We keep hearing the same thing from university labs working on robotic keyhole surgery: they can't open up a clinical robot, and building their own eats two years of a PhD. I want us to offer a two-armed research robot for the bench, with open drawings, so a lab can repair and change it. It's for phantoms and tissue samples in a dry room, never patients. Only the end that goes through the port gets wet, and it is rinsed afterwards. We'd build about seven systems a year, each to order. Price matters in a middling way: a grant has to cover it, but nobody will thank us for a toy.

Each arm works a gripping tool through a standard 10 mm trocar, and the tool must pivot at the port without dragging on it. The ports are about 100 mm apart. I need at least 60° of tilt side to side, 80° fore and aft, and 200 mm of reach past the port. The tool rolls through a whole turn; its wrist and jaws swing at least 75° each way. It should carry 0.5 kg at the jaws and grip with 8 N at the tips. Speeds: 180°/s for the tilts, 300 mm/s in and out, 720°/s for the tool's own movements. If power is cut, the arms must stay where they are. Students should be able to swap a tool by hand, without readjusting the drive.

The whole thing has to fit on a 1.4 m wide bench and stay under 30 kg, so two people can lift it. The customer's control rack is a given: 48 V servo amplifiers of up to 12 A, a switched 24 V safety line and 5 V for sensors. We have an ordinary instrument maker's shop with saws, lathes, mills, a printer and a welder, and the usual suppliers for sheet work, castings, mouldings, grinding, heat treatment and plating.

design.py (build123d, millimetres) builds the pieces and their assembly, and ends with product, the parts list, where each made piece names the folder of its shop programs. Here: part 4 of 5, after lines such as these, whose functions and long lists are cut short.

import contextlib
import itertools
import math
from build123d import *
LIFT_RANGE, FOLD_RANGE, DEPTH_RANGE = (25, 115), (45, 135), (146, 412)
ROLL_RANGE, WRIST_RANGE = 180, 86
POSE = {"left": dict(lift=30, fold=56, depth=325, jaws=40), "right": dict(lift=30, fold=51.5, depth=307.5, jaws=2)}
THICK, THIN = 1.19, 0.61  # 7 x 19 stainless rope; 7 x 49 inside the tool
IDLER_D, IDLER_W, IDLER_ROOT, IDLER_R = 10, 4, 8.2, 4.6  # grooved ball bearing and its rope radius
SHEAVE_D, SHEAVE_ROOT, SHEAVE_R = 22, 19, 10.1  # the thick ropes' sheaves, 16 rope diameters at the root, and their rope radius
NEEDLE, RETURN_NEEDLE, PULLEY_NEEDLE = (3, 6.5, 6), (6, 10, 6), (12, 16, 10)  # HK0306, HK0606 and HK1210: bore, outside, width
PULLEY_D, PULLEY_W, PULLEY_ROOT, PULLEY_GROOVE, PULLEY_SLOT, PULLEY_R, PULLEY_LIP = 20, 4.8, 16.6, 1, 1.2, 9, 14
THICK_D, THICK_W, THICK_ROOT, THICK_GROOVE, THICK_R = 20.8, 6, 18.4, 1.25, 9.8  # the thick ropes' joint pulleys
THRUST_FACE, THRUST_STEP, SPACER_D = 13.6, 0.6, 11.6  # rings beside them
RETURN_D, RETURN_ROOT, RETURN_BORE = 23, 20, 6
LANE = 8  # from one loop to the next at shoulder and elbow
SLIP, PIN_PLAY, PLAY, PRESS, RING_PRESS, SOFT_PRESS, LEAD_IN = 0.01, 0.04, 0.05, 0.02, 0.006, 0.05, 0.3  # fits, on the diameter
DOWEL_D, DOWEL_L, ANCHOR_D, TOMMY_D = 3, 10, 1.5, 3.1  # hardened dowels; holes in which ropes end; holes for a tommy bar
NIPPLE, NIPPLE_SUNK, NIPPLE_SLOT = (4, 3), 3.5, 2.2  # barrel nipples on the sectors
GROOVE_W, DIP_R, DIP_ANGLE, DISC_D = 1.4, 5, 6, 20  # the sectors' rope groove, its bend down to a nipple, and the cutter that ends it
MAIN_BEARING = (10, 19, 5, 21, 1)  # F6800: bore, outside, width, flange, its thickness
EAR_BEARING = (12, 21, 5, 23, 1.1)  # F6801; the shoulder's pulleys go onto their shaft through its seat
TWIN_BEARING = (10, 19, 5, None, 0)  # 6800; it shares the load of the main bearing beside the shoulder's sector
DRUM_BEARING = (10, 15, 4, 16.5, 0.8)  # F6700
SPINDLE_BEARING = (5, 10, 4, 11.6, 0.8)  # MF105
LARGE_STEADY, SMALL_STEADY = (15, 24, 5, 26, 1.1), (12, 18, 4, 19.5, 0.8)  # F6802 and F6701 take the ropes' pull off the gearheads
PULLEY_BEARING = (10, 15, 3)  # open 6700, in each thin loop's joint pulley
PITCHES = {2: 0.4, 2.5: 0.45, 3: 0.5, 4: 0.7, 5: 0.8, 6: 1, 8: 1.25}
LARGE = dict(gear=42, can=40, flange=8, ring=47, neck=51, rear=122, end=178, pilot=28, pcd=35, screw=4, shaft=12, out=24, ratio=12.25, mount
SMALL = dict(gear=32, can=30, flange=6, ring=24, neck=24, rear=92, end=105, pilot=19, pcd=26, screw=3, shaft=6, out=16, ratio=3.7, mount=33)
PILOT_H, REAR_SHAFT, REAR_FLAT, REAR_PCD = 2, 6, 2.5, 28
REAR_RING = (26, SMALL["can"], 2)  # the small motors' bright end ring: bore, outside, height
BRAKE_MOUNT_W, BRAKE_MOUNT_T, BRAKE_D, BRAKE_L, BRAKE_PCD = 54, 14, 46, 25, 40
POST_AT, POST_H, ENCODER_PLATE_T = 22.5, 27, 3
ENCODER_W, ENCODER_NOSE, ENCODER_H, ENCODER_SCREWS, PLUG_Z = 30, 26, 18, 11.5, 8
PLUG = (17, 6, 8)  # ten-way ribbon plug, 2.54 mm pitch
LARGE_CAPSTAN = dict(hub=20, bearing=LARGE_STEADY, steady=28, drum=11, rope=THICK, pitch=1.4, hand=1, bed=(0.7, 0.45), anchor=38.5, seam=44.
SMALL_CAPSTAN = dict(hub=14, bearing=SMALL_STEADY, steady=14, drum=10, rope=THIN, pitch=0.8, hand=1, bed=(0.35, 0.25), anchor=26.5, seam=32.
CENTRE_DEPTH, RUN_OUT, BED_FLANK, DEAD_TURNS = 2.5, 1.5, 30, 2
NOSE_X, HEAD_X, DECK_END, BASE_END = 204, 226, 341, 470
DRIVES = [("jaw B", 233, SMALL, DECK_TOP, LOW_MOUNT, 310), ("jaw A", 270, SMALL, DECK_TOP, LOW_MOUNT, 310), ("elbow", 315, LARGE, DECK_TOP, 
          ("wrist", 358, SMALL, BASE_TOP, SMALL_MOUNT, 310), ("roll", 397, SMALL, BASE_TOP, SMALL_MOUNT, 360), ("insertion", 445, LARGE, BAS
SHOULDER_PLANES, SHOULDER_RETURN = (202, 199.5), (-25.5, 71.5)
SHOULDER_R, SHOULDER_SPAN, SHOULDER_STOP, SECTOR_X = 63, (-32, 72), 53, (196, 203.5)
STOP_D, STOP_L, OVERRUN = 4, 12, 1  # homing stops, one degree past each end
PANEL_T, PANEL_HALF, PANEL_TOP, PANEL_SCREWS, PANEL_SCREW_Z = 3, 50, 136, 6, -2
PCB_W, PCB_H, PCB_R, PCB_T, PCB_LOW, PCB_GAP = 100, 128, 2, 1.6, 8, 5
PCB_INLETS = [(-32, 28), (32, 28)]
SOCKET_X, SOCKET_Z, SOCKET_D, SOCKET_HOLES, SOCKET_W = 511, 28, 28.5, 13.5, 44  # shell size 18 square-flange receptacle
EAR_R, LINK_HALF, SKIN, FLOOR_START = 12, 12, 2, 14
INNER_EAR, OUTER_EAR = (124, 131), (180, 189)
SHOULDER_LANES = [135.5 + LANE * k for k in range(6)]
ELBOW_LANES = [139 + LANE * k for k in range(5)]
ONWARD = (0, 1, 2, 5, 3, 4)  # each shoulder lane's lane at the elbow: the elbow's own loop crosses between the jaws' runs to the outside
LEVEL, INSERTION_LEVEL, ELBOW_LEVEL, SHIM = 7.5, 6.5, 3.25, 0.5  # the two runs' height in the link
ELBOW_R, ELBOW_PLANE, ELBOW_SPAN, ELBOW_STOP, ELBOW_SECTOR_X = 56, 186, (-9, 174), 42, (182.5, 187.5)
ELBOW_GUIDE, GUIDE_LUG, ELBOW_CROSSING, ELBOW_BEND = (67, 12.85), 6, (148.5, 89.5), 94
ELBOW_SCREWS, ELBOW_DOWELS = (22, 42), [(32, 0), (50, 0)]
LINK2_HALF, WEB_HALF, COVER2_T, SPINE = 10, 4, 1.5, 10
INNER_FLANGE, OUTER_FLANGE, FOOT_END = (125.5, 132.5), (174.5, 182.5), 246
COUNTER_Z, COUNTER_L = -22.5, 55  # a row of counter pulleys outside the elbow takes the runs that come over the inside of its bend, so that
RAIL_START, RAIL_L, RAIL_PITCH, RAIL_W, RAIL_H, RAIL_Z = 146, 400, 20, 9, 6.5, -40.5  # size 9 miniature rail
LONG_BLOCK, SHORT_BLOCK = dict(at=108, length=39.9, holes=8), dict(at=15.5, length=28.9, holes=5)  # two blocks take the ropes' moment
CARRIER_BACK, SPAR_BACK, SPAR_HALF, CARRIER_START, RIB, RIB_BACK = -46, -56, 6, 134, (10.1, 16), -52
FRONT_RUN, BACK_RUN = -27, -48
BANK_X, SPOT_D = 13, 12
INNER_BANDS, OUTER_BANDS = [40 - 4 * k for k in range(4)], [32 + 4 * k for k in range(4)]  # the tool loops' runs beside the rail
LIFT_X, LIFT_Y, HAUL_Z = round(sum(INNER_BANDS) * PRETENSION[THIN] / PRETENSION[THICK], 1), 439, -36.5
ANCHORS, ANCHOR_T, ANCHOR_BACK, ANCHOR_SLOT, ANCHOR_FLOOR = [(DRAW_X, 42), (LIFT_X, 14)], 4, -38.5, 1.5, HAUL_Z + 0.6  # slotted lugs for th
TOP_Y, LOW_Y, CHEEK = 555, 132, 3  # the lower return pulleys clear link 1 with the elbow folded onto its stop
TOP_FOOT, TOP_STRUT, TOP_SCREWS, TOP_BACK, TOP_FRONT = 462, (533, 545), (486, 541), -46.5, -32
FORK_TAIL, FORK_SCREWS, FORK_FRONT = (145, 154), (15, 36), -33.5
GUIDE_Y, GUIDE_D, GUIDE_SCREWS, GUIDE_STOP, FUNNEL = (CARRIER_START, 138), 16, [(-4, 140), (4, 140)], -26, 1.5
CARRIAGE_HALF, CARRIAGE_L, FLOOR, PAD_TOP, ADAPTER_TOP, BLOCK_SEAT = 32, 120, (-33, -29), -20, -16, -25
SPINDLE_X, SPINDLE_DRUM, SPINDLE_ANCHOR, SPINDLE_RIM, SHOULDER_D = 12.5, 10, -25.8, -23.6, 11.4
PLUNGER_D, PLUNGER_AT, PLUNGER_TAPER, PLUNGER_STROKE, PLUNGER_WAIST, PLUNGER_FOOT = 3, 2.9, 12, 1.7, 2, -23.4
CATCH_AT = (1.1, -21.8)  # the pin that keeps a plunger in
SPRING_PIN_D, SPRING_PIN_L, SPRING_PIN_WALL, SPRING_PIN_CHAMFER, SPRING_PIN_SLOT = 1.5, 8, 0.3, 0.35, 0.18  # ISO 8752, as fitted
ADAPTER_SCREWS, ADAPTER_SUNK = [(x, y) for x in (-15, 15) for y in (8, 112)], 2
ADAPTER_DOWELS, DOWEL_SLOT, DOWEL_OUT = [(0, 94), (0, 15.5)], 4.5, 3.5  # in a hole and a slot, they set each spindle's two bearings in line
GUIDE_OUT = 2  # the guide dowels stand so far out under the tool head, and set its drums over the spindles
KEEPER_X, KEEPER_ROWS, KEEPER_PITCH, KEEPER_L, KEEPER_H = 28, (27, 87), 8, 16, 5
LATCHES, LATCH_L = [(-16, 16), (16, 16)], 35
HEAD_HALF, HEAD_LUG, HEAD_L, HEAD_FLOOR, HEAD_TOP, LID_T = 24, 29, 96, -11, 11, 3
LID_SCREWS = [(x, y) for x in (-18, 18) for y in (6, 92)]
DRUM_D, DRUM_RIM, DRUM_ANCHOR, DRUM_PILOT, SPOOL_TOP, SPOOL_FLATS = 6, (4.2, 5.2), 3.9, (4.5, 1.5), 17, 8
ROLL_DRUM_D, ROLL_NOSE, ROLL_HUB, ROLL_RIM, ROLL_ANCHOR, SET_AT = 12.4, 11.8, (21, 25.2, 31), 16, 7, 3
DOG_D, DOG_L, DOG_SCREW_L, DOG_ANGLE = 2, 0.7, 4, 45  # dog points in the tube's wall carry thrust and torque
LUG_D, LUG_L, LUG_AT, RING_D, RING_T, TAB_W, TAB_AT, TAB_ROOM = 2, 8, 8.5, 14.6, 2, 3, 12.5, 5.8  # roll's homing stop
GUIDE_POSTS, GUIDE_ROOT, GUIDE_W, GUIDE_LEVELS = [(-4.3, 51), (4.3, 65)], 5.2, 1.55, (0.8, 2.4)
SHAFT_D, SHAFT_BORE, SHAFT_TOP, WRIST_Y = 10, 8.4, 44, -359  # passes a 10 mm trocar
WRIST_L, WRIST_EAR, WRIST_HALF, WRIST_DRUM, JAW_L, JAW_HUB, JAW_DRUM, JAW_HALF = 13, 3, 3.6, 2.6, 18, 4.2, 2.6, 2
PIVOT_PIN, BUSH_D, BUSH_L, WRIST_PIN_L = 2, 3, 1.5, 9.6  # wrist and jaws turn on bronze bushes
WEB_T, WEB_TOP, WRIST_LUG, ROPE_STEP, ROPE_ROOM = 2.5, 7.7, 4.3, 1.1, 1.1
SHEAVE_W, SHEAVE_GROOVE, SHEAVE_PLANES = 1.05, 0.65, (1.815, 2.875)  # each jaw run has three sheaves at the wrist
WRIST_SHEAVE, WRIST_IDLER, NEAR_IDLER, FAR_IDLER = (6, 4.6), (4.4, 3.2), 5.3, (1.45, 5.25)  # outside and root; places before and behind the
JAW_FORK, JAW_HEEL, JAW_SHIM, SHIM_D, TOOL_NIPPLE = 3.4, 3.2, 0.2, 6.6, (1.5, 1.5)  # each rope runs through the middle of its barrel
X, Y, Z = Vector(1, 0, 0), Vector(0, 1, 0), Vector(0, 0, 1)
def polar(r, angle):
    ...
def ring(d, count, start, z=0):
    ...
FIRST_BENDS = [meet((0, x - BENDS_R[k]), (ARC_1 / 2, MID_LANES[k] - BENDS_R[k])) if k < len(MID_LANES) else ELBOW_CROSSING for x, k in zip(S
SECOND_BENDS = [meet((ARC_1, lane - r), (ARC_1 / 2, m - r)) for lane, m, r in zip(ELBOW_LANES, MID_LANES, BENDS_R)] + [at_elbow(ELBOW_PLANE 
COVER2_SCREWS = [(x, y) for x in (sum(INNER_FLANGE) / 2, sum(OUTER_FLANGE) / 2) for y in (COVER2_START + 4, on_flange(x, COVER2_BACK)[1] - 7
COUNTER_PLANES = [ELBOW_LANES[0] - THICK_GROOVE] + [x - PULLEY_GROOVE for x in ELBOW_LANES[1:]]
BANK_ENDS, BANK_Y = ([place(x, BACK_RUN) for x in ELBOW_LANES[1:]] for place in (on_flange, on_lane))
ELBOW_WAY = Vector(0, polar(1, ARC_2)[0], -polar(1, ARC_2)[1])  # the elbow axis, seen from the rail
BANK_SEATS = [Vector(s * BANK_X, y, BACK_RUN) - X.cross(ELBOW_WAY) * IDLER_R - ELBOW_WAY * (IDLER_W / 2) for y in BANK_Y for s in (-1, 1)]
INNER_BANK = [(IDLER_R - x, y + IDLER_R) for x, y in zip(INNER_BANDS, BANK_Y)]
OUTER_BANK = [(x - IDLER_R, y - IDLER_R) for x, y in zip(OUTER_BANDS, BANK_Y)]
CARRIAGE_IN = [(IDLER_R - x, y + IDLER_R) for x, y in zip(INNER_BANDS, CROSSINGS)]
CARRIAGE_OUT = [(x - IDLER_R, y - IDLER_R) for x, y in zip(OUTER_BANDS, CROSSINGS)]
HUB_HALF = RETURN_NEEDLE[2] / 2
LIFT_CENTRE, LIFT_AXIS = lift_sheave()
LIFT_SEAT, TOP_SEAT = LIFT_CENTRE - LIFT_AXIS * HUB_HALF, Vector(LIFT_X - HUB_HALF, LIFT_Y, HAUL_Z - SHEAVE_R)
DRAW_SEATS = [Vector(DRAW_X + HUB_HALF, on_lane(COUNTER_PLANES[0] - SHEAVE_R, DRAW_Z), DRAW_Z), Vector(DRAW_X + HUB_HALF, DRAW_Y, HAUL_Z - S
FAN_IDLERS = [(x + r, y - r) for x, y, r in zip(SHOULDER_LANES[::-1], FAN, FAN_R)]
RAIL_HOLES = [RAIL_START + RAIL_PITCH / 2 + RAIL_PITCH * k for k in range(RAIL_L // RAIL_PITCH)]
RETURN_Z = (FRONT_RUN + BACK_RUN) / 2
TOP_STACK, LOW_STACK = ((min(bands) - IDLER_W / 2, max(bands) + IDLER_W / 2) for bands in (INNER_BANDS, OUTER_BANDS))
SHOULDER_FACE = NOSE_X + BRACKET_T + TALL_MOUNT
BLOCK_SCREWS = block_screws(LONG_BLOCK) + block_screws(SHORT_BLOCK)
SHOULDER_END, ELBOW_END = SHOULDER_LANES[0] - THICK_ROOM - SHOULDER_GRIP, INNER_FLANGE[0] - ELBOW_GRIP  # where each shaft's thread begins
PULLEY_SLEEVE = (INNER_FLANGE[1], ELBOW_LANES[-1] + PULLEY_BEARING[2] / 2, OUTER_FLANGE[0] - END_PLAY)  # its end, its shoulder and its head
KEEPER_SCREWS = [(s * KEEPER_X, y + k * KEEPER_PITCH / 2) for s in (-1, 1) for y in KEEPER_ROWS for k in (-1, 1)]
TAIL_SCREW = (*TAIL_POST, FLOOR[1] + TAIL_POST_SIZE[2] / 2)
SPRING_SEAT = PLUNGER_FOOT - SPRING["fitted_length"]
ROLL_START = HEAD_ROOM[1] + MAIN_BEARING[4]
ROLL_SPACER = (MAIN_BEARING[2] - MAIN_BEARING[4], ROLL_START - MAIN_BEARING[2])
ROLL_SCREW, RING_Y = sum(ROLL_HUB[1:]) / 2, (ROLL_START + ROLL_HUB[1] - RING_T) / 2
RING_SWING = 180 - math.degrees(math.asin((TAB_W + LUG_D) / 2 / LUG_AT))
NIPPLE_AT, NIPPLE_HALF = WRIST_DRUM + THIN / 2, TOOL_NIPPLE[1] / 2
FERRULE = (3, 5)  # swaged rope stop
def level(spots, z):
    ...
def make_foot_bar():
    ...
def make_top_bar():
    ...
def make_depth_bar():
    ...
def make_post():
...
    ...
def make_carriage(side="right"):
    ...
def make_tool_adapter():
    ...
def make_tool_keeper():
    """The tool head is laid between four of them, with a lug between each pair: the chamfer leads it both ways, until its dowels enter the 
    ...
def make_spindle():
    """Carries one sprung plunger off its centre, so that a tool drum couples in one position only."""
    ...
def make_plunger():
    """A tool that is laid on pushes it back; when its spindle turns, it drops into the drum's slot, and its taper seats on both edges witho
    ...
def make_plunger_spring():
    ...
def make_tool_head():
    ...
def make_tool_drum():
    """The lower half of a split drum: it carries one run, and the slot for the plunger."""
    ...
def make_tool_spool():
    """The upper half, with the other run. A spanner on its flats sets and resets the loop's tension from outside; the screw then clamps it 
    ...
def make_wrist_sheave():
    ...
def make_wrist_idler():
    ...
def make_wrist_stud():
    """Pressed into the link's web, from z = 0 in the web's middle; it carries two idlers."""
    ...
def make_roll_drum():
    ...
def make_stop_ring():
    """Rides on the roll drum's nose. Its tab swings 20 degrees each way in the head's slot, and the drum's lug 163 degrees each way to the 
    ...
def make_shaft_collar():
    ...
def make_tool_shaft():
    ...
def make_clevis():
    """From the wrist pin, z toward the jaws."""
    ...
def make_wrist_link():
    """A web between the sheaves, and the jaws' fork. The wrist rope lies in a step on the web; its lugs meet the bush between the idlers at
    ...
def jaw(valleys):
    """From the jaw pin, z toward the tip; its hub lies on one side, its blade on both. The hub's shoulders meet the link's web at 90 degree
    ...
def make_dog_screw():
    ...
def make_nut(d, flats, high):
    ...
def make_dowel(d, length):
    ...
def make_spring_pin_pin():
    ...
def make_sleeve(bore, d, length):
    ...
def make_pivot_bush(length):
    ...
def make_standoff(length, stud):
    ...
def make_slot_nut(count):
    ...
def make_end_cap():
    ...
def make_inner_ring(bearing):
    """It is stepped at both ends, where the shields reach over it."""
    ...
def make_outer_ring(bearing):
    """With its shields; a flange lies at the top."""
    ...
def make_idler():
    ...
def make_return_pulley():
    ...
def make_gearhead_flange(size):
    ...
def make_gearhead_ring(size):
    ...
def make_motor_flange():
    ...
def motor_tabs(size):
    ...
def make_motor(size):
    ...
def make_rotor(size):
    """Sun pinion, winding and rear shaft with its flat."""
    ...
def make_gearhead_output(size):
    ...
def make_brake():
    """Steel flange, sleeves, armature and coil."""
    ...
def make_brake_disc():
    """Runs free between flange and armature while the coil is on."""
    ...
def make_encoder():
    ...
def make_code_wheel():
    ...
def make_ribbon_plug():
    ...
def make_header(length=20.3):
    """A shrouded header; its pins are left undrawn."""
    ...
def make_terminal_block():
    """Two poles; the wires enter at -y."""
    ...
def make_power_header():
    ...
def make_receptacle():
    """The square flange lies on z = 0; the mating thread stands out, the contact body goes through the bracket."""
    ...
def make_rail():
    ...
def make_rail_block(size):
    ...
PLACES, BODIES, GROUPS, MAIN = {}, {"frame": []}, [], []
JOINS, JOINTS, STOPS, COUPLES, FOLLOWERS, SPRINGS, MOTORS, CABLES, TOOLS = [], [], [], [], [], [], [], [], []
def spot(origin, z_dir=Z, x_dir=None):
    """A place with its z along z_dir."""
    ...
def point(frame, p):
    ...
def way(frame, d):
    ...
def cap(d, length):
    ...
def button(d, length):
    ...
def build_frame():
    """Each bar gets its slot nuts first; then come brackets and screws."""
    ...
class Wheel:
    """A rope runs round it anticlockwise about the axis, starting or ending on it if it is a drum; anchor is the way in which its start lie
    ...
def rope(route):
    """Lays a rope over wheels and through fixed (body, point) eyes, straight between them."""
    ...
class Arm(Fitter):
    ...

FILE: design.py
    def build_link_2(self):
        link, rail, slide = self.link2, self.rail, self.slide
        with self.group("bare link 2", "elbow") as bare:
            second = self.fit("Link 2 *", link, Location())
            self.press_in("Sector dowel", link, [spot((OUTER_FLANGE[1] - DOWEL_L / 2, *p), X) for p in ELBOW_DOWELS], second, 6)
            for s in (-1, 1):
                self.fit("Link 2 cover", link, Pos(0, 0, s * (LINK2_HALF + COVER2_T / 2)), 5, Z * s, flip="z")
                self.screws(button(2.5, 6), link, level(COVER2_SCREWS, s * (LINK2_HALF + COVER2_T)), Z * s)
            self.fit("Elbow sector *", link, Location(), 10, X)
            self.screws(cap(3, 8), link, [(ELBOW_SECTOR_X[1] - 3.2, y, 0) for y in ELBOW_SCREWS], X)
            with self.group("elbow pulleys") as cartridge:
                sleeve = self.fit("Pulley sleeve", link, spot((PULLEY_SLEEVE[0], 0, 0), X))
                JOINS.extend([[bearing, sleeve, "press"] for bearing in self.stack(link, ELBOW_LANES, PULLEY_SLEEVE[0], "elbow")])
            self.step([cartridge], way(link, -Y), 30)
            self.counter_pulleys(second)
        with self.group("link 2", "elbow") as whole:
            carrier = self.fit("Rail carrier *", rail, Location())
            self.idlers(rail, BANK_SEATS, ELBOW_WAY)
            self.idlers(rail, level(INNER_BANK + OUTER_BANK, CARRIER_BACK), -Z)
            for seats, out in ((DRAW_SEATS, -X), ([LIFT_SEAT], LIFT_AXIS), ([TOP_SEAT], X)):
                self.sheaves(rail, seats, out, carrier)
            self.guide = self.fit("Shaft guide", rail, Location(), 10)
            self.screws(button(3, 12), rail, level(GUIDE_SCREWS, CARRIER_BACK), -Z)
            with self.group("lower fork") as fork:
                self.fit("Lower fork *", rail, Location())
                self.returns(rail, LOW_Y, 1, OUTER_BANDS, LOW_STACK)
            self.step([fork], way(rail, Z), 25)
            self.screws(cap(3, 8), rail, [(x, sum(FORK_TAIL) / 2, FORK_FRONT - 3.5) for x in FORK_SCREWS])
            with self.group("top bracket") as top:
                self.bracket = self.fit("Top bracket *", rail, Location())
                self.returns(rail, TOP_Y, -1, INNER_BANDS, TOP_STACK)
            self.step([top], way(rail, -X), 10)
            self.screws(cap(3, 18), rail, [(SPAR_HALF, y, (RAIL_Z + TOP_BACK) / 2) for y in TOP_SCREWS], X)
            self.step([bare], way(link, -Y), 150)
            blocks = {self.place(piece, slide * Pos(0, size["at"], RAIL_Z), "insertion"): [y for y in RAIL_HOLES if abs(y - self.pose["depth"] - size["at"]) < size["length"] / 2 + 4]
                      for piece, size in (("Rail block", LONG_BLOCK), ("Short rail block", SHORT_BLOCK))}
            self.step([self.place("Rail", rail * Pos(0, 0, RAIL_Z)), *blocks], way(rail, Z), 45)
            head = RAIL_Z + RAIL_H - 3.5
            self.screws(cap(3, 14), rail, [(0, y, head) for y in RAIL_HOLES if y < FOOT_END])
            self.screws(cap(3, 10), rail, [(0, y, head) for y in RAIL_HOLES if y > FOOT_END and y not in sum(blocks.values(), [])])
            for (block, covered), shift in zip(blocks.items(), (60, -50)):
                self.screws(cap(3, 10), rail, [(0, y, head) for y in covered], aside={block: self.out(way(rail, Y * shift))})
            self.build_carriage()
        return whole

    def build_spindle(self, axis, frame):
        plunger, self.plungers[axis] = f"{axis} plunger", {}
        with self.group(f"{axis} spindle", f"{axis} spindle") as whole:
            spindle = self.fit("Spindle", frame, Location())
            spring = self.fit("Plunger spring", frame, Pos(0, PLUNGER_AT, SPRING_SEAT), 12)
            SPRINGS.append({"copy": spring, **{end: [self.name(body), self.out(point(frame, (0, PLUNGER_AT, z)))] for end, body, z in (("from", self.body, SPRING_SEAT), ("to", plunger, PLUNGER_FOOT))}})
            self.plungers[axis]["copy"] = self.fit("Plunger", frame, Pos(0, PLUNGER_AT, 0), 8, body=plunger)
            self.press_in("Plunger pin", frame, [spot((SPRING_PIN_L / 2, *CATCH_AT), X, -Z)], spindle, SPRING_PIN_L + 3)
            self.plungers[axis]["pin"] = JOINS[-1][0]
        return whole, spindle

    def build_carriage(self):
        slide, front, self.body, self.plungers = self.slide, FLOOR[1], "insertion", {}
        with self.group("carriage") as carriage:
            self.carriage = self.fit("Carriage *", slide, Location())
            self.press_in("Adapter dowel", slide, [Pos(p) for p in level(ADAPTER_DOWELS, PAD_TOP + DOWEL_OUT - DOWEL_L)], self.carriage, DOWEL_L)
            self.idlers(slide, level(CARRIAGE_IN + CARRIAGE_OUT, front))
            self.screws(cap(2.5, 8), slide, [TAIL_SCREW], -Y)
            for at, axis in zip(self.spindles, TOOL_AXES):
                frame = slide * self.same(at)
                inner = self.bearing("Spindle", SPINDLE_BEARING, frame, Pos(0, 0, front + SPINDLE_BEARING[4] - SPINDLE_BEARING[2]), f"{axis} spindle", "insertion", self.carriage)
                whole, spindle = self.build_spindle(axis, frame)
                self.step([whole], way(slide, Z), 6)
                JOINS.append([spindle, inner, "press"])
        self.step([carriage], way(slide, Z), 10)
        self.screws(cap(3, 8), slide, level(BLOCK_SCREWS, BLOCK_SEAT))
        with self.group("adapter") as adapter:
            self.drum_bearings(self.fit("Tool adapter", slide, Location()), PAD_TOP, -1)
            self.fit("Tool keeper", slide, [Pos(0, y, ADAPTER_TOP) * Rot(0, 0, a) for a in (0, 180) for y in KEEPER_ROWS], 5)
            self.screws(cap(2.5, 8), slide, level(KEEPER_SCREWS, ADAPTER_TOP + KEEPER_H))
        self.step([adapter], way(slide, Z), 12)
        self.screws(button(3, 12), slide, level(ADAPTER_SCREWS, ADAPTER_TOP - ADAPTER_SUNK))

    def drum_bearings(self, host, face, side):
        """One for each tool axis, with its flange on that side of the face."""
        where = spot((0, 0, face + side * (DRUM_BEARING[4] - DRUM_BEARING[2])), Z * side)
        for at, axis in zip(self.spindles, TOOL_AXES):
            self.bearing("Drum", DRUM_BEARING, self.slide * self.same(at), where, f"{axis} spindle", "insertion", host, more=24 * (side > 0) + 0.5)

    def join_elbow(self, link2):
        elbow, self.body, axle = self.elbow, "elbow", spot((ELBOW_END, 0, 0), X)
        self.step([link2], path=[self.out(way(elbow, Y * 120)), self.out(Y * 250)])
        self.fit("Elbow shaft", elbow, axle, 95)
        self.fit("Elbow nut", elbow, axle, 21, -X)
        self.body = "shoulder"
        self.press_in("Stop pin", elbow, [spot((ELBOW_SECTOR_X[0] + 1, -ELBOW_STOP, 0), X)], self.first, 17)
        self.body = "frame"

    def build_wrist(self, tube):
        """The sheaves and the link are stacked on a slave pin, which the wrist pin drives out."""
        wrist, same, pin = self.wrist, self.same, self.wrist * Pos(0, 0, WRIST_L)
        planes = [s * x for s in (-1, 1) for x in SHEAVE_PLANES]
        with self.group("wrist link", "wrist") as link:
            self.wrist_link = self.fit("Wrist link", wrist, Location())
            self.press_in("Wrist bush", wrist, [spot((-WEB_T / 2, 0, 0), X)], self.wrist_link, 3)
            self.fit("Tool nipple", wrist, same(spot((WEB_T / 2, 0, NIPPLE_AT), -X)), 3, same(X))
            for s in (-1, 1):
                for x in SHEAVE_PLANES:
                    self.fit("Wrist idler", wrist, same(spot((s * x, s * FAR_IDLER[0], FAR_IDLER[1]), X * s)), 3)
                self.press_in("Wrist stud", wrist, [same(spot((0, s * FAR_IDLER[0], FAR_IDLER[1]), X * s))], self.wrist_link, 6)
            for a, piece, axis in ((0, "Jaw", "jaw A"), (180, "Counter jaw", "jaw B")):
                with self.group(f"bushed {axis}", axis) as jaw:
                    where = pin * same(Rot(0, 0, a) * Rot(0, self.pose["jaws"], 0))
                    self.press_in("Pivot bush", where, [spot((0, (JAW_HALF - BUSH_L) / 2 + JAW_SHIM / 4, 0), Y)], self.fit(piece, where, Location()), 3)
                    self.fit("Tool nipple", where, spot((0, JAW_SHIM / 2, NIPPLE_AT), Y), 3)
                self.jaws.append(jaw)
            with self.group("jaws") as pair:
                self.step(self.jaws[:1])
                self.fit("Jaw shim", pin, spot((0, (PLAY - JAW_SHIM) / 2, 0), Y), 3, -Y)
                self.step(self.jaws[1:], way(pin, -Y), 5)
            self.step([pair], way(pin, Z), 10)
            self.press_in("Jaw pin", pin, [spot((0, -3.5, 0), Y)], self.wrist_link, 8)
        with self.group("wrist", "roll") as whole:
            clevis = self.fit("Clevis", wrist, Location())
            JOINS.append([clevis, tube, "weld"])
            self.fit("Wrist bush", wrist, spot((-WEB_T / 2, 0, -NEAR_IDLER), X), 8, Y)
            for x in planes:
                self.fit("Wrist idler", wrist, spot((x, 0, -NEAR_IDLER), X), 8, Y)
            self.press_in("Wrist pin", wrist, [spot((-WRIST_PIN_L / 2, 0, -NEAR_IDLER), X)], clevis, 11)
            for x in planes:
                self.fit("Wrist sheave", wrist, spot((x, 0, 0), X), 8, Y)
            self.step([link], way(wrist, Z), 10)
            self.press_in("Wrist pin", wrist, [spot((-WRIST_PIN_L / 2, 0, 0), X)], clevis, 11)
        return whole

    def build_tool(self):
        """The tool is built and strung complete on the bench; it is the same on both arms."""
        slide, same, flange, self.jaws = self.slide, self.same, MAIN_BEARING[4], []
        along, dog = slide * spot((0, 0, 0), Y, X), SHAFT_D / 2 - DOG_L + DOG_SCREW_L
        with self.group("tool shaft", "roll") as shaft:
            tube = self.fit("Tool shaft", along, Location())
            self.fit("Shaft collar", along, Pos(0, 0, -flange), 52)
            for s in (-1, 1):
                self.fit("Dog screw", along, spot((0, s * dog, -flange - SET_AT), Y * s), 5)
            self.step([self.build_wrist(tube)], way(self.wrist, Z), 10)
        with self.group("roll drum", "roll") as drum:
            self.press_in("Stop lug", along, [spot((0, -LUG_AT, RING_Y + LUG_L), -Z)], self.fit("Roll drum", along, Location()), LUG_L + 1)
            self.lug, self.ring = JOINS[-1][0], self.fit("Stop ring", along, Pos(0, 0, RING_Y), 4, -Z, "stop ring")
        with self.group("tool", "insertion") as whole:
            self.head, self.drums = self.fit("Tool head", slide, Location()), {}
            self.drum_bearings(self.head, HEAD_FLOOR, 1)
            self.bearing("Main", MAIN_BEARING, slide, spot((0, ROLL_SPACER[1], 0), Y), "roll", "insertion", self.head, Z * 24)
            self.fit("Roll spacer", along, Pos(0, 0, ROLL_SPACER[0]), ROLL_START, -Z, "roll")
            self.bearing("Main", MAIN_BEARING, slide, spot((0, ROLL_SPACER[0], 0), -Y), "roll", "insertion", self.head)
            self.step([drum], way(slide, Z), 26)
            self.step([shaft], way(slide, -Y), 48)
            out = same(Vector(polar(1, DOG_ANGLE - 90)))
            self.fit("Dog screw", along, spot(out * dog + Z * ROLL_SCREW, out), 8, body="roll")
            for at, axis in zip(self.spindles, TOOL_AXES):
                self.drums[axis] = self.fit("Tool drum", slide, same(at), 30, body=f"{axis} spindle")
            for (x, y), levels, spacer in zip(GUIDE_POSTS, (GUIDE_LEVELS[:1], GUIDE_LEVELS), ("Long spacer", "Roller spacer")):
                post, top = same(Pos(x, y, 0)), levels[-1] + GUIDE_W / 2
                self.press_in("Guide dowel", slide, [post * Pos(0, 0, ADAPTER_TOP - GUIDE_OUT)], self.head, 31 + GUIDE_OUT)
                stack = [(spacer, -top - SPACERS[spacer]), *[("Guide roller", z) for z in sorted(s * z for s in (-1, 1) for z in levels)], (spacer, top)]
                for piece, z in stack:
                    self.fit(piece, slide, post * Pos(0, 0, z), 26)
            for at, axis in zip(self.spindles, TOOL_AXES):
                self.fit("Tool spool", slide, same(at), 14, body=f"{axis} spindle")
                self.fit(cap(3, 25), slide, same(at) * Pos(0, 0, SPOOL_TOP), 26, body=f"{axis} spindle")
            with self.group("lid") as lid:
                self.drum_bearings(self.fit("Tool lid", slide, Pos(0, 0, HEAD_TOP)), HEAD_TOP, -1)
            self.step([lid], way(slide, Z), 11)
            self.screws(button(2.5, 8), slide, level(LID_SCREWS, HEAD_TOP + LID_T))
        return whole

    def latch(self, tool):
        """With its jaws shut the tool is passed down through the shaft guide, its head held clear, and is laid between the keepers; spindles and drums may stand anyhow."""
        tilt, guide = 2.5, self.rail * Pos(0, sum(GUIDE_Y) / 2, ADAPTER_TOP + (KEEPER_H - FUNNEL) / 2)
        self.step([tool], way(guide * Rot(tilt, 0, 0), Y), 540, turn={"at": self.out(guide.position), "axis": self.out(way(guide, X * self.hand)), "angle": tilt})
        self.fit("Latch screw", self.slide, [Pos(p) for p in level(LATCHES, HEAD_TOP + LID_T)], LATCH_L + 1, body="insertion")

    def move(self):
        pose, drum = self.pose, (LARGE_CAPSTAN["drum"] + THICK) / 2
        self.joint("shoulder", "frame", self.base, (SHOULDER_LANES[2], 0, 0), X, [a - pose["lift"] for a in LIFT_RANGE])
        self.joint("elbow", "shoulder", self.elbow, (ELBOW_LANES[2], 0, 0), -X, [a - pose["fold"] for a in FOLD_RANGE])
        self.joint("insertion", "elbow", self.slide, (0, LONG_BLOCK["at"], RAIL_Z + RAIL_H), -Y, [pose["depth"] - d for d in DEPTH_RANGE[::-1]], "slide",
                   **({"after": {"right insertion": -80}} if self.side == "left" else {}))
        self.joint("roll", "insertion", self.slide, (0, 0, 0), Y, (-ROLL_RANGE, ROLL_RANGE))
        self.joint("stop ring", "roll", self.slide, (0, RING_Y + RING_T / 2, 0), Y, (-RING_SWING, RING_SWING))
        FOLLOWERS.append({"joint": self.name("stop ring"), "between": [self.ring, self.head], "pushed": True})
        self.joint("wrist", "roll", self.wrist, (0, 0, 0), X, (-WRIST_RANGE, WRIST_RANGE))
        opening = WRIST_RANGE - pose["jaws"]
        for axis, other, s in (("jaw A", "jaw B", 1), ("jaw B", "jaw A", -1)):  # a jaw yaws to its end only with the other one ahead of it
            self.joint(axis, "wrist", self.wrist, (0, 0, WRIST_L), Y * (s * self.hand), (opening - 2 * WRIST_RANGE, opening), after={self.name(other): opening})
        # Every axis is homed on a stop: shoulder and elbow meet theirs 1 degree outside their ranges, roll 3 degrees, wrist and jaws 4 degrees
        STOPS.extend({"joint": self.name("insertion"), "at": pose["depth"] - d, "between": [self.carriage, end]} for d, end in zip(DEPTH_RANGE, (self.guide, self.bracket)))
        STOPS.extend({"joint": self.name("stop ring"), "at": s * RING_SWING, "between": [self.ring, self.lug]} for s in (-1, 1))
        # Each ratio holds with the earlier axes at rest. A loop also rolls over the joints that it passes (the jaws' loops over the wrist too), and a tool loop runs through the carriage;
        # the controller adds these shares to the motors' turns
        stages = {"shoulder": SHOULDER_R / drum, "elbow": ELBOW_R / drum, "insertion": -math.degrees(1 / drum)}
        for axis, at, d, sign in zip(TOOL_AXES, self.spindles, (ROLL_DRUM_D, 2 * WRIST_DRUM, 2 * JAW_DRUM, 2 * JAW_DRUM), (-1, self.hand, -self.hand, self.hand)):
            frame, plunger = self.slide * self.same(at), self.plungers[axis]
            self.joint(f"{axis} spindle", "insertion", frame, (0, 0, FRONT_RUN), Z)
            self.joint(f"{axis} plunger", f"{axis} spindle", frame, (0, PLUNGER_AT, PAD_TOP), -Z, (0, PLUNGER_STROKE), "slide")
            STOPS.extend({"joint": self.name(f"{axis} plunger"), "at": end, "between": [plunger["copy"], other]} for end, other in ((0, self.drums[axis]), (PLUNGER_STROKE, plunger["pin"])))
            self.couple(f"{axis} spindle", axis, sign * (d + THIN) / (DRUM_D + THIN), cable=True)
            self.couple(f"{axis} capstan", f"{axis} spindle", (SPINDLE_DRUM + THIN) / (SMALL_CAPSTAN["drum"] + THIN), cable=True)
            rated = SMALL_TORQUE * GEAR_YIELD * ROPE_YIELD * (d + THIN) / (DRUM_D + THIN)
            MOTORS.append({"joint": self.name(axis), "by": self.drives[axis]["by"], "rated": round(rated, 2), "peak": round(2 * rated, 2), "speed": 720, "with": self.name("insertion")})
        for (axis, ratio), passed in zip(stages.items(), (None, "shoulder", "elbow")):
            self.couple(f"{axis} capstan", axis, ratio, cable=True)
            rated = LARGE_TORQUE * GEAR_YIELD * ROPE_YIELD * (1000 / drum if axis == "insertion" else abs(ratio))
            MOTORS.append({"joint": self.name(axis), "by": self.drives[axis]["by"], "rated": round(rated), "peak": round(1.5 * rated), "speed": 300 if axis == "insertion" else 180, "brake": True,
                           **({"with": self.name(passed)} if passed else {})})
        TOOLS.append({"on": self.wrist_link, "at": self.out(point(self.wrist, (0, 0, WRIST_L + JAW_L))), "payload_kg": 0.5})

    def winding(self, axis, s, depth):
        """A run on its capstan, from its anchor to where it leaves, so far under the gearhead's face; s = 1 is the run of the tension collar."""
        frame, c = self.drives[axis]["frame"], self.drives[axis]["shape"]
        rise = abs((c["drum_end"] - c["rope"] / 2 if s > 0 else c["anchor"]) - depth)
        return Wheel(f"{axis} capstan", frame, (0, 0, -depth), Z * s, (c["drum"] + c["rope"]) / 2, rise / c["pitch"], rise, self.same(-X) if s > 0 else -Y)

    def string(self):
        """Each loop is two runs, wound on its capstan in opposite directions and strung to its pretension, with the carriage lowest."""
        base, link1, elbow, link2 = self.base, self.link1, self.elbow, self.link2
        for (axis, x, size, deck, mount, travel), (fan_x, fan_y), lane in zip(DRIVES, FAN_IDLERS, range(5, -1, -1)):
            c, k, high = self.drives[axis]["shape"], ONWARD[lane], {"elbow": ELBOW_LEVEL, "insertion": INSERTION_LEVEL}.get(axis, LEVEL)
            d, (root, pulley, groove, low) = c["rope"], (SHEAVE_ROOT, THICK_ROOT, THICK_GROOVE, THICK_R) if size is LARGE else (IDLER_ROOT, PULLEY_ROOT, PULLEY_GROOVE, PULLEY_R)
            bend, big, drum = (root + d) / 2, (pulley + d) / 2, (c["drum"] + d) / 2
            turns, apart = travel / (4 * math.pi * drum), 0.75 * c["pitch"]  # each way from the middle; from the middle to each run
            middle = c["anchor"] + (DEAD_TURNS + turns) * c["pitch"] + apart
            for s in (-1, 1):
                route = [self.winding(axis, s, middle + s * apart), Wheel("frame", base, (fan_x, s * fan_y, -low), Z * s, bend), Wheel("frame", base, (SHOULDER_LANES[lane] + s * groove, 0, 0), X * -s, big),
                         Wheel("shoulder", link1, (*FIRST_BENDS[lane], s * high), Z, bend), Wheel("shoulder", link1, (*SECOND_BENDS[k], s * high), Z, bend)]
                if axis == "elbow":
                    route += [Wheel("shoulder", elbow, (ELBOW_PLANE, -ELBOW_GUIDE[0], s * ELBOW_GUIDE[1]), X * s, bend)]
                    self.anchored(route, "elbow", link2, ELBOW_R, ELBOW_ANCHORS[s < 0])
                    continue
                route += [Wheel("elbow", link2, (ELBOW_LANES[k] - s * groove, 0, 0), X * -s, big)]
                route += [Wheel("elbow", link2, (COUNTER_PLANES[k], 0, COUNTER_Z), X, bend if size is LARGE else (RETURN_ROOT + d) / 2)] * (s > 0)
                self.cable(d, ROPE, rope(route + (self.insertion_run(s > 0, bend) if size is LARGE else self.tool_run(axis, k - 1, -s, bend))))
        for s, anchor in zip((1, -1), SHOULDER_ANCHORS):
            route = [self.winding("shoulder", -s, SHOULDER_FACE - anchor[0])] + [Wheel("frame", base, (anchor[0], *SHOULDER_RETURN), X, (SHEAVE_ROOT + THICK) / 2)] * (s > 0)
            self.anchored(route, "shoulder", link1, SHOULDER_R, anchor)
        self.string_tool()

    def insertion_run(self, draws, radius):
        """From the elbow to the carriage: one run draws it down, the other goes over the outrigger's sheave and lifts it."""
        (x, y), up = ANCHORS[not draws], 1 if draws else -1
        wheels = [(p - X * HUB_HALF, X * s) for p, s in zip(DRAW_SEATS, (1, -1))] if draws else [(LIFT_CENTRE, -LIFT_AXIS), (TOP_SEAT + X * HUB_HALF, X)]
        end = self.slide * spot((x, y + ANCHOR_T * draws, HAUL_Z), Y * up, X)
        self.fit("Ferrule", end, Location(), 25, X * -up, "insertion")
        return [Wheel("elbow", self.rail, centre, axis, radius) for centre, axis in wheels] + [("insertion", point(end, Z * FERRULE[1] / 2))]

    def tool_run(self, axis, k, s, radius):
        """From the elbow to a spindle, by the lower return pulleys on the rail's outer side (s = 1) or the top ones on its inner side."""
        band, bank, idler, end = (OUTER_BANDS[k], OUTER_BANK[k], CARRIAGE_OUT[k], LOW_Y) if s > 0 else (INNER_BANDS[k], INNER_BANK[k], CARRIAGE_IN[k], TOP_Y)
        at, wound = self.same(self.spindles[k]).position, 1.3 if axis == "roll" else 0.8
        low = s * math.copysign(1, at.X)  # the run from the nearer idler lies lower
        return [Wheel("elbow", self.link2, (BANK_ENDS[k][0], BANK_ENDS[k][1] - IDLER_R, s * BANK_X), X * s, radius), Wheel("elbow", self.rail, (*bank, BACK_RUN), -Z, radius),
                Wheel("elbow", self.rail, (s * band, end, RETURN_Z), X * -s, (RETURN_ROOT + THIN) / 2), Wheel("insertion", self.slide, (*idler, FRONT_RUN), Z, radius),
                Wheel(f"{axis} spindle", self.slide, (at.X, at.Y, SPINDLE_ANCHOR - low * (wound + 0.5) * THIN), Z * -s, (SPINDLE_DRUM + THIN) / 2, wound, -s * low * wound * THIN)]

    def anchored(self, route, body, frame, radius, anchor):
        """A run that wraps a sector and ends in a barrel nipple under its rim."""
        end, (nipple, bend, _) = frame * anchor_plane(*anchor).location, rope_dip(radius)
        self.fit("Barrel nipple", end, Pos(nipple - Z * NIPPLE[1] / 2), 12, Z * anchor[2] * (1 if body == "elbow" else -1), body)
        self.cable(THICK, ROPE, rope(route + [Wheel(body, end, (0, 0, 0), -Z, radius), Wheel(body, end, bend, -Z, DIP_R), (body, point(end, nipple))]))

    def tool_rope(self, route):
        """Laid out in the tool, which isn't mirrored."""
        back = self.slide.inverse()
        self.cable(THIN, ROPE, [(body, point(self.slide, self.same(point(back, p))), way(self.slide, self.same(way(back, t)))) for body, p, t in rope(route)])

    def string_tool(self):
        """Strung to 35 N, which keeps the return run taut at the rated pull; more would stall the plain sheaves. In a harder grasp it lies slack between the drums' rims, in the tube and under the jaw's hub.
        The two runs of a jaw pass the wrist's sheaves on opposite sides: as it bends one gains what the other loses, and the loop keeps its tension."""
        slide, wrist, r, far = self.slide, self.wrist, (DRUM_D + THIN) / 2, (ROLL_DRUM_D + THIN) / 2
        big, small = (WRIST_SHEAVE[1] + THIN) / 2, (WRIST_IDLER[1] + THIN) / 2
        for (axis, at), s in itertools.product(zip(TOOL_AXES, self.spindles), (-1, 1)):
            z, rim = (far, DRUM_RIM[1] + THIN / 2) if axis == "roll" else (GUIDE_LEVELS[axis == "wrist"], DRUM_RIM[0] - THIN / 2)
            rise = abs(z - rim)
            route = [Wheel(f"{axis} spindle", slide * at, (0, 0, s * z), Z * (-s if axis == "roll" else s), r, rise / THIN, -rise, Y)]
            if axis == "roll":
                y = at.position.Y + s * r
                rise = abs((SHAFT_TOP - 1 if s > 0 else ROLL_HUB[2]) - y) - THIN / 2
                self.tool_rope(route + [Wheel("roll", slide, (0, y, 0), Y * s, far, round(rise / THIN), rise)])
                continue
            side = math.copysign(1, at.position.X)
            route += [Wheel("insertion", slide, (*GUIDE_POSTS[side > 0], s * z), Z * side, (GUIDE_ROOT + THIN) / 2)]
            if axis == "wrist":
                route += [Wheel("wrist", wrist, (WEB_T / 2 - NIPPLE_HALF, 0, 0), X * s, NIPPLE_AT, 0.25)]
            else:
                hub = 1 if axis == "jaw A" else -1
                x = s * SHEAVE_PLANES[s == hub]
                route += [Wheel("roll", wrist, (x, 0, -NEAR_IDLER), X * -s, small), Wheel("roll", wrist, (x, 0, 0), X * s, big), Wheel("wrist", wrist, (x, s * FAR_IDLER[0], FAR_IDLER[1]), X * -s, small),
                          Wheel(axis, wrist, (0, hub * (JAW_SHIM / 2 + NIPPLE_HALF), WRIST_L), Y * -s, JAW_DRUM + THIN / 2, (90 - s * hub * self.pose["jaws"]) / 360)]
            self.tool_rope(route)

    def wire(self):
        """Ribbons loop from the encoders out past the base's end to the board; paired wires feed motors and brakes."""
        base, blocks = self.base, iter(self.blocks)
        for k, (axis, (high, middle, tip, low)) in enumerate(zip(RIBBON_ORDER, RIBBON_LOOPS[self.side])):
            plug, header = self.drives[axis]["plug"], self.headers[k if axis != "shoulder" else -1]
            start, out, end = point(plug, Z * PLUG[2]), way(plug, Z), point(header, Z * (4 + PLUG[2]))
            here, there, y = point(base.inverse(), start), point(base.inverse(), end), -78 + 5 * k
            if axis == "shoulder":
                path = [(start, out, way(plug, X)), *[(point(base, p), Vector(t), Vector(w)) for p, t, w in (((here.X + 30, 64, high), (1, 0, 0.3), Y), ((490, 70, middle), (1, 0, 0), Z), ((tip, 52, low), -Y, Z))]]
            else:
                path = [(start, out, -Y)] if axis in FACING_OUT[self.side] else [(start, out, -X), (point(base, (here.X + 22, y, high)), X, Z)]
                path += [(point(base, (450, y, middle)), Vector(120, 0, (low - high) * 0.55), Z)] * (here.X < 400)
                path += [(point(base, (tip, (y + there.Y) / 2, low)), Y, Z)]
            path.append((end, -X, Z))
            for strand in range(10):
                across, last, through = (strand - 4.5) * 1.27, None, []
                for p, t, w in path:
                    w = (w - t.normalized() * w.dot(t.normalized())).normalized()
                    last = -w if last and w.dot(last) < -0.01 else w
                    through.append(("frame", p + last * across, t))
                self.cable(1.25, "#ecdcc8 plastic", through)
        top, rear = BASE_END + PANEL_T + PCB_GAP + PCB_T + 20, SOCKET_X - 16
        for (y, high), row, pole in itertools.product(PCB_INLETS, range(-2, 3), (-1, 1)):  # each line goes in an S from its power header's plug to its contact in the receptacle
            s, z, contact = math.copysign(1, y), PCB_LOW + high + 4.2 * row, SOCKET_Z + 3.5 * row
            first, back, last, falling = y + s * pole * 2.1, s * (19 - 1.2 * pole), s * (5 + 2.3 * pole), Vector(0, -s, -0.2)
            path = [((top - 3, first, z), X), ((top + abs(first - back) / 2, (first + back) / 2, z - 1), falling), ((top - 2, back, (z + contact) / 2), Vector(-1, 0, -0.3)),
                    ((rear - abs(back - last) / 2, (back + last) / 2, contact + 1), falling), ((rear, last, contact), X)]
            self.cable(1.6, "red plastic" if s * pole * self.hand < 0 else "black plastic", [("frame", point(base, p), t) for p, t in path])
        loads = [(axis, brake) for axis in FRONT_WIRED + BACK_WIRED for brake in (False, True) if not brake or "brake" in self.drives[axis]]
        for k, ((axis, brake), block) in enumerate(zip(loads, blocks)):
            drive = self.drives[axis]
            for pole, tab, colour in zip((-1, 1), motor_tabs(drive["size"]), ("blue" if brake else "red", "black")):
                start = point(drive["can"], (pole * 1.2, -BRAKE_D / 2, drive["brake"]) if brake else tab)
                entry, into = point(block, self.same((pole * 2.54, -3, 4))), way(block, Y)
                here, side = point(base.inverse(), start), -into.Y
                high, wide = 136 + 4 * (k % 5) + pole, 38 + 3.5 * (k % 5) + pole
                path = [(start, way(drive["can"], -Y))]
                if axis == "shoulder":
                    path += [(point(base, (here.X + 25, 60 + pole, high - 35)), Vector(1, 0, 0.3))]
                    path += [(point(base, (BASE_END + 3 * brake + pole, y, PANEL_TOP + 12 + 4 * brake)), -Y) for y in (40, -40)] * (side < 0)  # over the panel, to the row in front
                elif here.X < 420:
                    path += [(point(base, (here.X + 24, side * wide, max(high, here.Z + 6))), X)]
                path += [(point(base, (BASE_END - 8, side * (wide + 24), point(base.inverse(), entry).Z + 14)), Vector(1, 0, -0.6)), (entry - into * 5, into), (entry, into)]
                self.cable(1.6, f"{colour} plastic", [("frame", p, t) for p, t in path])


TOOL_AXES = ("roll", "wrist", "jaw A", "jaw B")
SPACERS = {"Short spacer": 3.7, "Idler spacer": 6.9, "Roller spacer": 7.8, "Long spacer": 9, "Lane spacer": 11}  # lengths; all are 3 x 4.5
AXLE_SPACERS = {"End spacer": 2.25, "Sheave spacer": 3.2, "Counter spacer": 4}  # all are 6 x 7.6
NEEDLE_CUPS = {"Rope sheave": "Needle bearing", "Return sheave": "Return needle bearing", "Thick joint pulley": "Pulley needle bearing"}
LARGE_TORQUE, SMALL_TORQUE, GEAR_YIELD, ROPE_YIELD = 2.2, 0.3, 0.8, 0.94  # the motors' rated N m times their gear ratio; what gearhead and rope stage pass on
ROPE = "stainless steel"
RIBBON_ORDER = ("jaw B", "jaw A", "elbow", "wrist", "roll", "insertion", "shoulder")
FACING_OUT = {"left": ("elbow", "insertion"), "right": ()}  # encoders whose plugs point to the base's end
FRONT_WIRED, BACK_WIRED = ("roll", "elbow", "insertion"), ("shoulder", "wrist", "jaw A", "jaw B")
# Each ribbon's height past its motor and past the last one, and the x and height of its loop's tip
RIBBON_LOOPS = {"left": [(150, 128, 562, 72), (152, 140, 566, 112), (186, 150, 548, 100), (132, 122, 556, 88), (138, 130, 540, 96), (184, 0, 530, 128), (110, 110, 540, 100)],
                "right": [(126, 92, 560, 30), (124, 104, 548, 76), (182, 150, 545, 104), (118, 100, 540, 60), (122, 112, 534, 98), (184, 0, 526, 140), (110, 110, 540, 100)]}


# ================================================================ the pieces
def female(d, mouths, into, depth):
    return [{"male": False, "d": d, "pitch": PITCHES[d], "from": list(p), "to": list(Vector(p) + into * depth)} for p in mouths]

def male(d, length):
    return [{"male": True, "d": d, "pitch": PITCHES[d], "from": [0, 0, 0], "to": [0, 0, -length]}]


def made(material, finish, *names):
    """A left and a right piece are two pieces; * stands for the side."""
    names = [name.replace("*", side) for name in names for side in (POSE if "*" in name else "-")]
    return {name: {"folder": name.lower().replace(" ", "_"), "material": material, "finish": finish} for name in names}


def bought(name, material, finish, grams=None, threads=None):
    return {"bought": name, "material": material, "finish": finish, **({"grams": grams} if grams else {}), **({"threads": threads} if threads else {})}


def gearmotor(kind, size, name, grams):
    rear = female(3, ring(REAR_PCD, 3, 30, size["rear"]), -Z, 6) if size is LARGE else female(2.5, [(x, 0, size["rear"]) for x in (-ENCODER_SCREWS, ENCODER_SCREWS)], -Z, 5)
    parts = [("gearhead flange", "aluminium", "aluminium", female(size["screw"], ring(size["pcd"], 4, 45), Z, size["flange"] - 0.5)), ("gearhead ring", "steel", "blackened steel", None),
             ("gearhead output", "steel", "steel", None), ("motor", "steel", "black paint", rear), ("rotor", "steel", "copper", None), ("motor flange", "aluminium", "aluminium", None)]
    return {f"{kind} {part}": bought(name, material, finish, g, threads) for (part, material, finish, threads), g in zip(parts, grams)}


def flanged(kind, name):
    return {f"{kind} bearing {part} ring": bought(name, "bearing steel", "ground steel") for part in ("inner", "outer")}


def copies(piece, shape):
    return [where * shape for where in PLACES[piece]]


BLACK, BRIGHT = "#1b1b1e anodised aluminium", "anodised aluminium"
RAIL_SET = "profile rail miniature 9, 400 long, with a long carriage of 2.55 kN and a standard one of 1.86 kN"
STANDARD = {"Cap screw": "ISO4762", "Button screw": "ISO7380", "Set screw": "ISO4026"}

if __name__ == "__main__":
    build_frame()
    arms = [Arm("left"), Arm("right")]
    assembly = Compound(children=[
        *copies("Foot bar", make_foot_bar()),  # Foot bar
        *copies("Double slot nut", make_slot_nut(2)),  # Double slot nut
        *copies("End cap", make_end_cap()),  # End cap
        *copies("Depth bar", make_depth_bar()),  # Depth bar
        *copies("Post", make_post()),  # Post
        *copies("Slot nut", make_slot_nut(1)),  # Slot nut
        *copies("Top bar", make_top_bar()),  # Top bar
        *copies("Upright", make_upright()),  # Upright
        *copies("Corner bracket", make_corner_bracket()),  # Corner bracket
        *copies("Post bracket", make_post_bracket()),  # Post bracket
        *copies("Mount plate", make_mount_plate()),  # Mount plate
        *copies("Base left", make_base("left")),  # Base left
        *copies("Shoulder shaft", make_shoulder_shaft()),  # Shoulder shaft
        *copies("Small capstan bearing inner ring", make_inner_ring(SMALL_STEADY)),  # Small capstan bearing inner ring
        *copies("Small capstan bearing outer ring", make_outer_ring(SMALL_STEADY)),  # Small capstan bearing outer ring
        *copies("Large capstan bearing inner ring", make_inner_ring(LARGE_STEADY)),  # Large capstan bearing inner ring
        *copies("Large capstan bearing outer ring", make_outer_ring(LARGE_STEADY)),  # Large capstan bearing outer ring
        *copies("Short small mount", make_short_small_mount()),  # Short small mount
        *copies("Small gearhead flange", make_gearhead_flange(SMALL)),  # Small gearhead flange
        *copies("Small gearhead ring", make_gearhead_ring(SMALL)),  # Small gearhead ring
        *copies("Small motor", make_motor(SMALL)),  # Small motor
        *copies("Small rotor", make_rotor(SMALL)),  # Small rotor
        *copies("Small gearhead output", make_gearhead_output(SMALL)),  # Small gearhead output
        *copies("Small motor flange", make_sleeve(*REAR_RING)),  # Small motor flange
        *copies("Small capstan", make_small_capstan()),  # Small capstan
        *copies("Encoder", make_encoder()),  # Encoder
        *copies("Code wheel", make_code_wheel()),  # Code wheel
        *copies("Ribbon plug", make_ribbon_plug()),  # Ribbon plug
        *copies("Tension collar", make_tension_collar()),  # Tension collar
        *copies("Tall small mount", make_tall_small_mount()),  # Tall small mount
        *copies("Short large mount", make_short_large_mount()),  # Short large mount
        *copies("Large gearhead flange", make_gearhead_flange(LARGE)),  # Large gearhead flange
        *copies("Large gearhead ring", make_gearhead_ring(LARGE)),  # Large gearhead ring
        *copies("Large motor", make_motor(LARGE)),  # Large motor
        *copies("Large rotor", make_rotor(LARGE)),  # Large rotor
        *copies("Large gearhead output", make_gearhead_output(LARGE)),  # Large gearhead output
        *copies("Large motor flange", make_motor_flange()),  # Large motor flange
        *copies("Large capstan", make_large_capstan()),  # Large capstan
        *copies("Brake mount", make_brake_mount()),  # Brake mount
        *copies("Brake", make_brake()),  # Brake
        *copies("Brake disc", make_brake_disc()),  # Brake disc
        *copies("Brake post", make_standoff(POST_H, 6)),  # Brake post
        *copies("Encoder plate", make_encoder_plate()),  # Encoder plate
        *copies("Large tension collar", make_large_tension_collar()),  # Large tension collar
        *copies("Tall large mount", make_tall_large_mount()),  # Tall large mount
        *copies("Shoulder bracket left", make_shoulder_bracket("left")),  # Shoulder bracket left
        *copies("Shoulder capstan", make_shoulder_capstan()),  # Shoulder capstan
        *copies("Shoulder tension collar", make_shoulder_tension_collar()),  # Shoulder tension collar
        *copies("Left shoulder capstan", make_left_shoulder_capstan()),  # Left shoulder capstan
        *copies("Left shoulder tension collar", make_left_shoulder_tension_collar()),  # Left shoulder tension collar
        *copies("Return pulley", make_return_pulley()),  # Return pulley
        *copies("Return sheave", make_return_sheave()),  # Return sheave
        *copies("Return needle bearing", make_sleeve(RETURN_NEEDLE[0] + PRESS, *RETURN_NEEDLE[1:])),  # Return needle bearing
        *copies("Stop pin", make_dowel(STOP_D, STOP_L)),  # Stop pin
        *copies("Pulley board", make_pulley_board()),  # Pulley board
        *copies("Idler", make_idler()),  # Idler
        *copies("Rope sheave", make_rope_sheave()),  # Rope sheave
        *copies("Needle bearing", make_sleeve(NEEDLE[0] + PRESS, *NEEDLE[1:])),  # Needle bearing
        *copies("Board panel", make_board_panel()),  # Board panel
        *copies("Board post", make_standoff(PCB_GAP, PANEL_T)),  # Board post
        *copies("Junction board", make_junction_board()),  # Junction board
        *copies("Encoder header", make_header()),  # Encoder header
        *copies("Terminal block", make_terminal_block()),  # Terminal block
        *copies("Power header", make_power_header()),  # Power header
        *copies("Signal header", make_header(71)),  # Signal header
        *copies("Socket bracket", make_socket_bracket()),  # Socket bracket
        *copies("Receptacle", make_receptacle()),  # Receptacle
        *copies("Link 1 left", make_link_1("left")),  # Link 1 left
        *copies("Main bearing inner ring", make_inner_ring(MAIN_BEARING)),  # Main bearing inner ring
        *copies("Main bearing outer ring", make_outer_ring(MAIN_BEARING)),  # Main bearing outer ring
        *copies("Twin bearing inner ring", make_inner_ring(TWIN_BEARING)),  # Twin bearing inner ring
        *copies("Twin bearing outer ring", make_outer_ring(TWIN_BEARING)),  # Twin bearing outer ring
        *copies("Lane spacer", make_sleeve(3.05, 4.5, SPACERS["Lane spacer"])),  # Lane spacer
        *copies("Idler pin", make_idler_pin()),  # Idler pin
        *copies("Idler dowel", make_dowel(DOWEL_D, 2 * LINK_HALF)),  # Idler dowel
        *copies("Idler spacer", make_sleeve(3.05, 4.5, SPACERS["Idler spacer"])),  # Idler spacer
        *copies("Short spacer", make_sleeve(3.05, 4.5, SPACERS["Short spacer"])),  # Short spacer
        *copies("Long spacer", make_sleeve(3.05, 4.5, SPACERS["Long spacer"])),  # Long spacer
        *copies("Idler shim", make_sleeve(3.05, 4.5, SHIM)),  # Idler shim
        *copies("Link 1 cover", make_link_1_cover()),  # Link 1 cover
        *copies("Sector dowel", make_dowel(DOWEL_D, DOWEL_L)),  # Sector dowel
        *copies("Shoulder sector left", make_shoulder_sector("left")),  # Shoulder sector left
        *copies("Joint pulley", make_joint_pulley()),  # Joint pulley
        *copies("Pulley bearing", make_sleeve(*PULLEY_BEARING)),  # Pulley bearing
        *copies("Pulley spacer", make_sleeve(10.05, SPACER_D, LANE - PULLEY_BEARING[2])),  # Pulley spacer
        *copies("Thick joint pulley", make_thick_joint_pulley()),  # Thick joint pulley
        *copies("Pulley needle bearing", make_sleeve(PULLEY_NEEDLE[0] + PRESS, *PULLEY_NEEDLE[1:])),  # Pulley needle bearing
        *copies("Pulley race", make_pulley_race()),  # Pulley race
        *copies("Thrust ring", make_thrust_ring()),  # Thrust ring
        *copies("Ear bearing inner ring", make_inner_ring(EAR_BEARING)),  # Ear bearing inner ring
        *copies("Ear bearing outer ring", make_outer_ring(EAR_BEARING)),  # Ear bearing outer ring
        *copies("Shaft nut", make_shaft_nut()),  # Shaft nut
        *copies("Link 2 left", make_link_2("left")),  # Link 2 left
        *copies("Link 2 cover", make_link_2_cover()),  # Link 2 cover
        *copies("Elbow sector left", make_elbow_sector("left")),  # Elbow sector left
        *copies("Pulley sleeve", make_pulley_sleeve()),  # Pulley sleeve
        *copies("End spacer", make_sleeve(6.05, 7.6, AXLE_SPACERS["End spacer"])),  # End spacer
        *copies("Sheave spacer", make_sleeve(6.05, 7.6, AXLE_SPACERS["Sheave spacer"])),  # Sheave spacer
        *copies("Counter spacer", make_sleeve(6.05, 7.6, AXLE_SPACERS["Counter spacer"])),  # Counter spacer
        *copies("Counter axle", make_dowel(RETURN_BORE, COUNTER_L)),  # Counter axle
        *copies("Rail carrier left", make_rail_carrier("left")),  # Rail carrier left
        *copies("Shaft guide", make_shaft_guide()),  # Shaft guide
        *copies("Lower fork left", make_lower_fork("left")),  # Lower fork left
        *copies("Return axle", make_sleeve(4.1, RETURN_BORE - SLIP, TOP_STACK[1] - TOP_STACK[0])),  # Return axle
        *copies("Nut M4", make_nut(4, 7, 3.2)),  # Nut M4
        *copies("Top bracket left", make_top_bracket("left")),  # Top bracket left
        *copies("Rail block", make_rail_block(LONG_BLOCK)),  # Rail block
        *copies("Short rail block", make_rail_block(SHORT_BLOCK)),  # Short rail block
        *copies("Rail", make_rail()),  # Rail
        *copies("Carriage left", make_carriage("left")),  # Carriage left
        *copies("Adapter dowel", make_dowel(DOWEL_D, DOWEL_L)),  # Adapter dowel
        *copies("Spindle bearing inner ring", make_inner_ring(SPINDLE_BEARING)),  # Spindle bearing inner ring
        *copies("Spindle bearing outer ring", make_outer_ring(SPINDLE_BEARING)),  # Spindle bearing outer ring
        *copies("Spindle", make_spindle()),  # Spindle
        *copies("Plunger spring", make_plunger_spring()),  # Plunger spring
        *copies("Plunger", make_plunger()),  # Plunger
        *copies("Plunger pin", make_spring_pin_pin()),  # Plunger pin
        *copies("Tool adapter", make_tool_adapter()),  # Tool adapter
        *copies("Drum bearing inner ring", make_inner_ring(DRUM_BEARING)),  # Drum bearing inner ring
        *copies("Drum bearing outer ring", make_outer_ring(DRUM_BEARING)),  # Drum bearing outer ring
        *copies("Tool keeper", make_tool_keeper()),  # Tool keeper
        *copies("Ear spacer", make_sleeve(10.05, SPACER_D, OUTER_EAR[0] - SHOULDER_LANES[-1] - PULLEY_BEARING[2] / 2)),  # Ear spacer
        *copies("Elbow shaft", make_elbow_shaft()),  # Elbow shaft
        *copies("Elbow nut", make_elbow_nut()),  # Elbow nut
        *copies("Tool shaft", make_tool_shaft()),  # Tool shaft
        *copies("Shaft collar", make_shaft_collar()),  # Shaft collar
        *copies("Dog screw", make_dog_screw()),  # Dog screw
        *copies("Clevis", make_clevis()),  # Clevis
        *copies("Pivot bush", make_pivot_bush(BUSH_L)),  # Pivot bush
        *copies("Wrist link", make_wrist_link()),  # Wrist link
        *copies("Wrist bush", make_pivot_bush(WEB_T)),  # Wrist bush
        *copies("Tool nipple", make_dowel(*TOOL_NIPPLE)),  # Tool nipple
        *copies("Wrist idler", make_wrist_idler()),  # Wrist idler
        *copies("Wrist stud", make_wrist_stud()),  # Wrist stud
        *copies("Wrist sheave", make_wrist_sheave()),  # Wrist sheave
        *copies("Wrist pin", make_dowel(PIVOT_PIN, WRIST_PIN_L)),  # Wrist pin
        *copies("Tool head", make_tool_head()),  # Tool head
        *copies("Roll spacer", make_sleeve(10.05, SPACER_D, ROLL_SPACER[1] - ROLL_SPACER[0])),  # Roll spacer
        *copies("Roll drum", make_roll_drum()),  # Roll drum
        *copies("Stop lug", make_dowel(LUG_D, LUG_L)),  # Stop lug
        *copies("Stop ring", make_stop_ring()),  # Stop ring
        *copies("Tool drum", make_tool_drum()),  # Tool drum
        *copies("Tool spool", make_tool_spool()),  # Tool spool
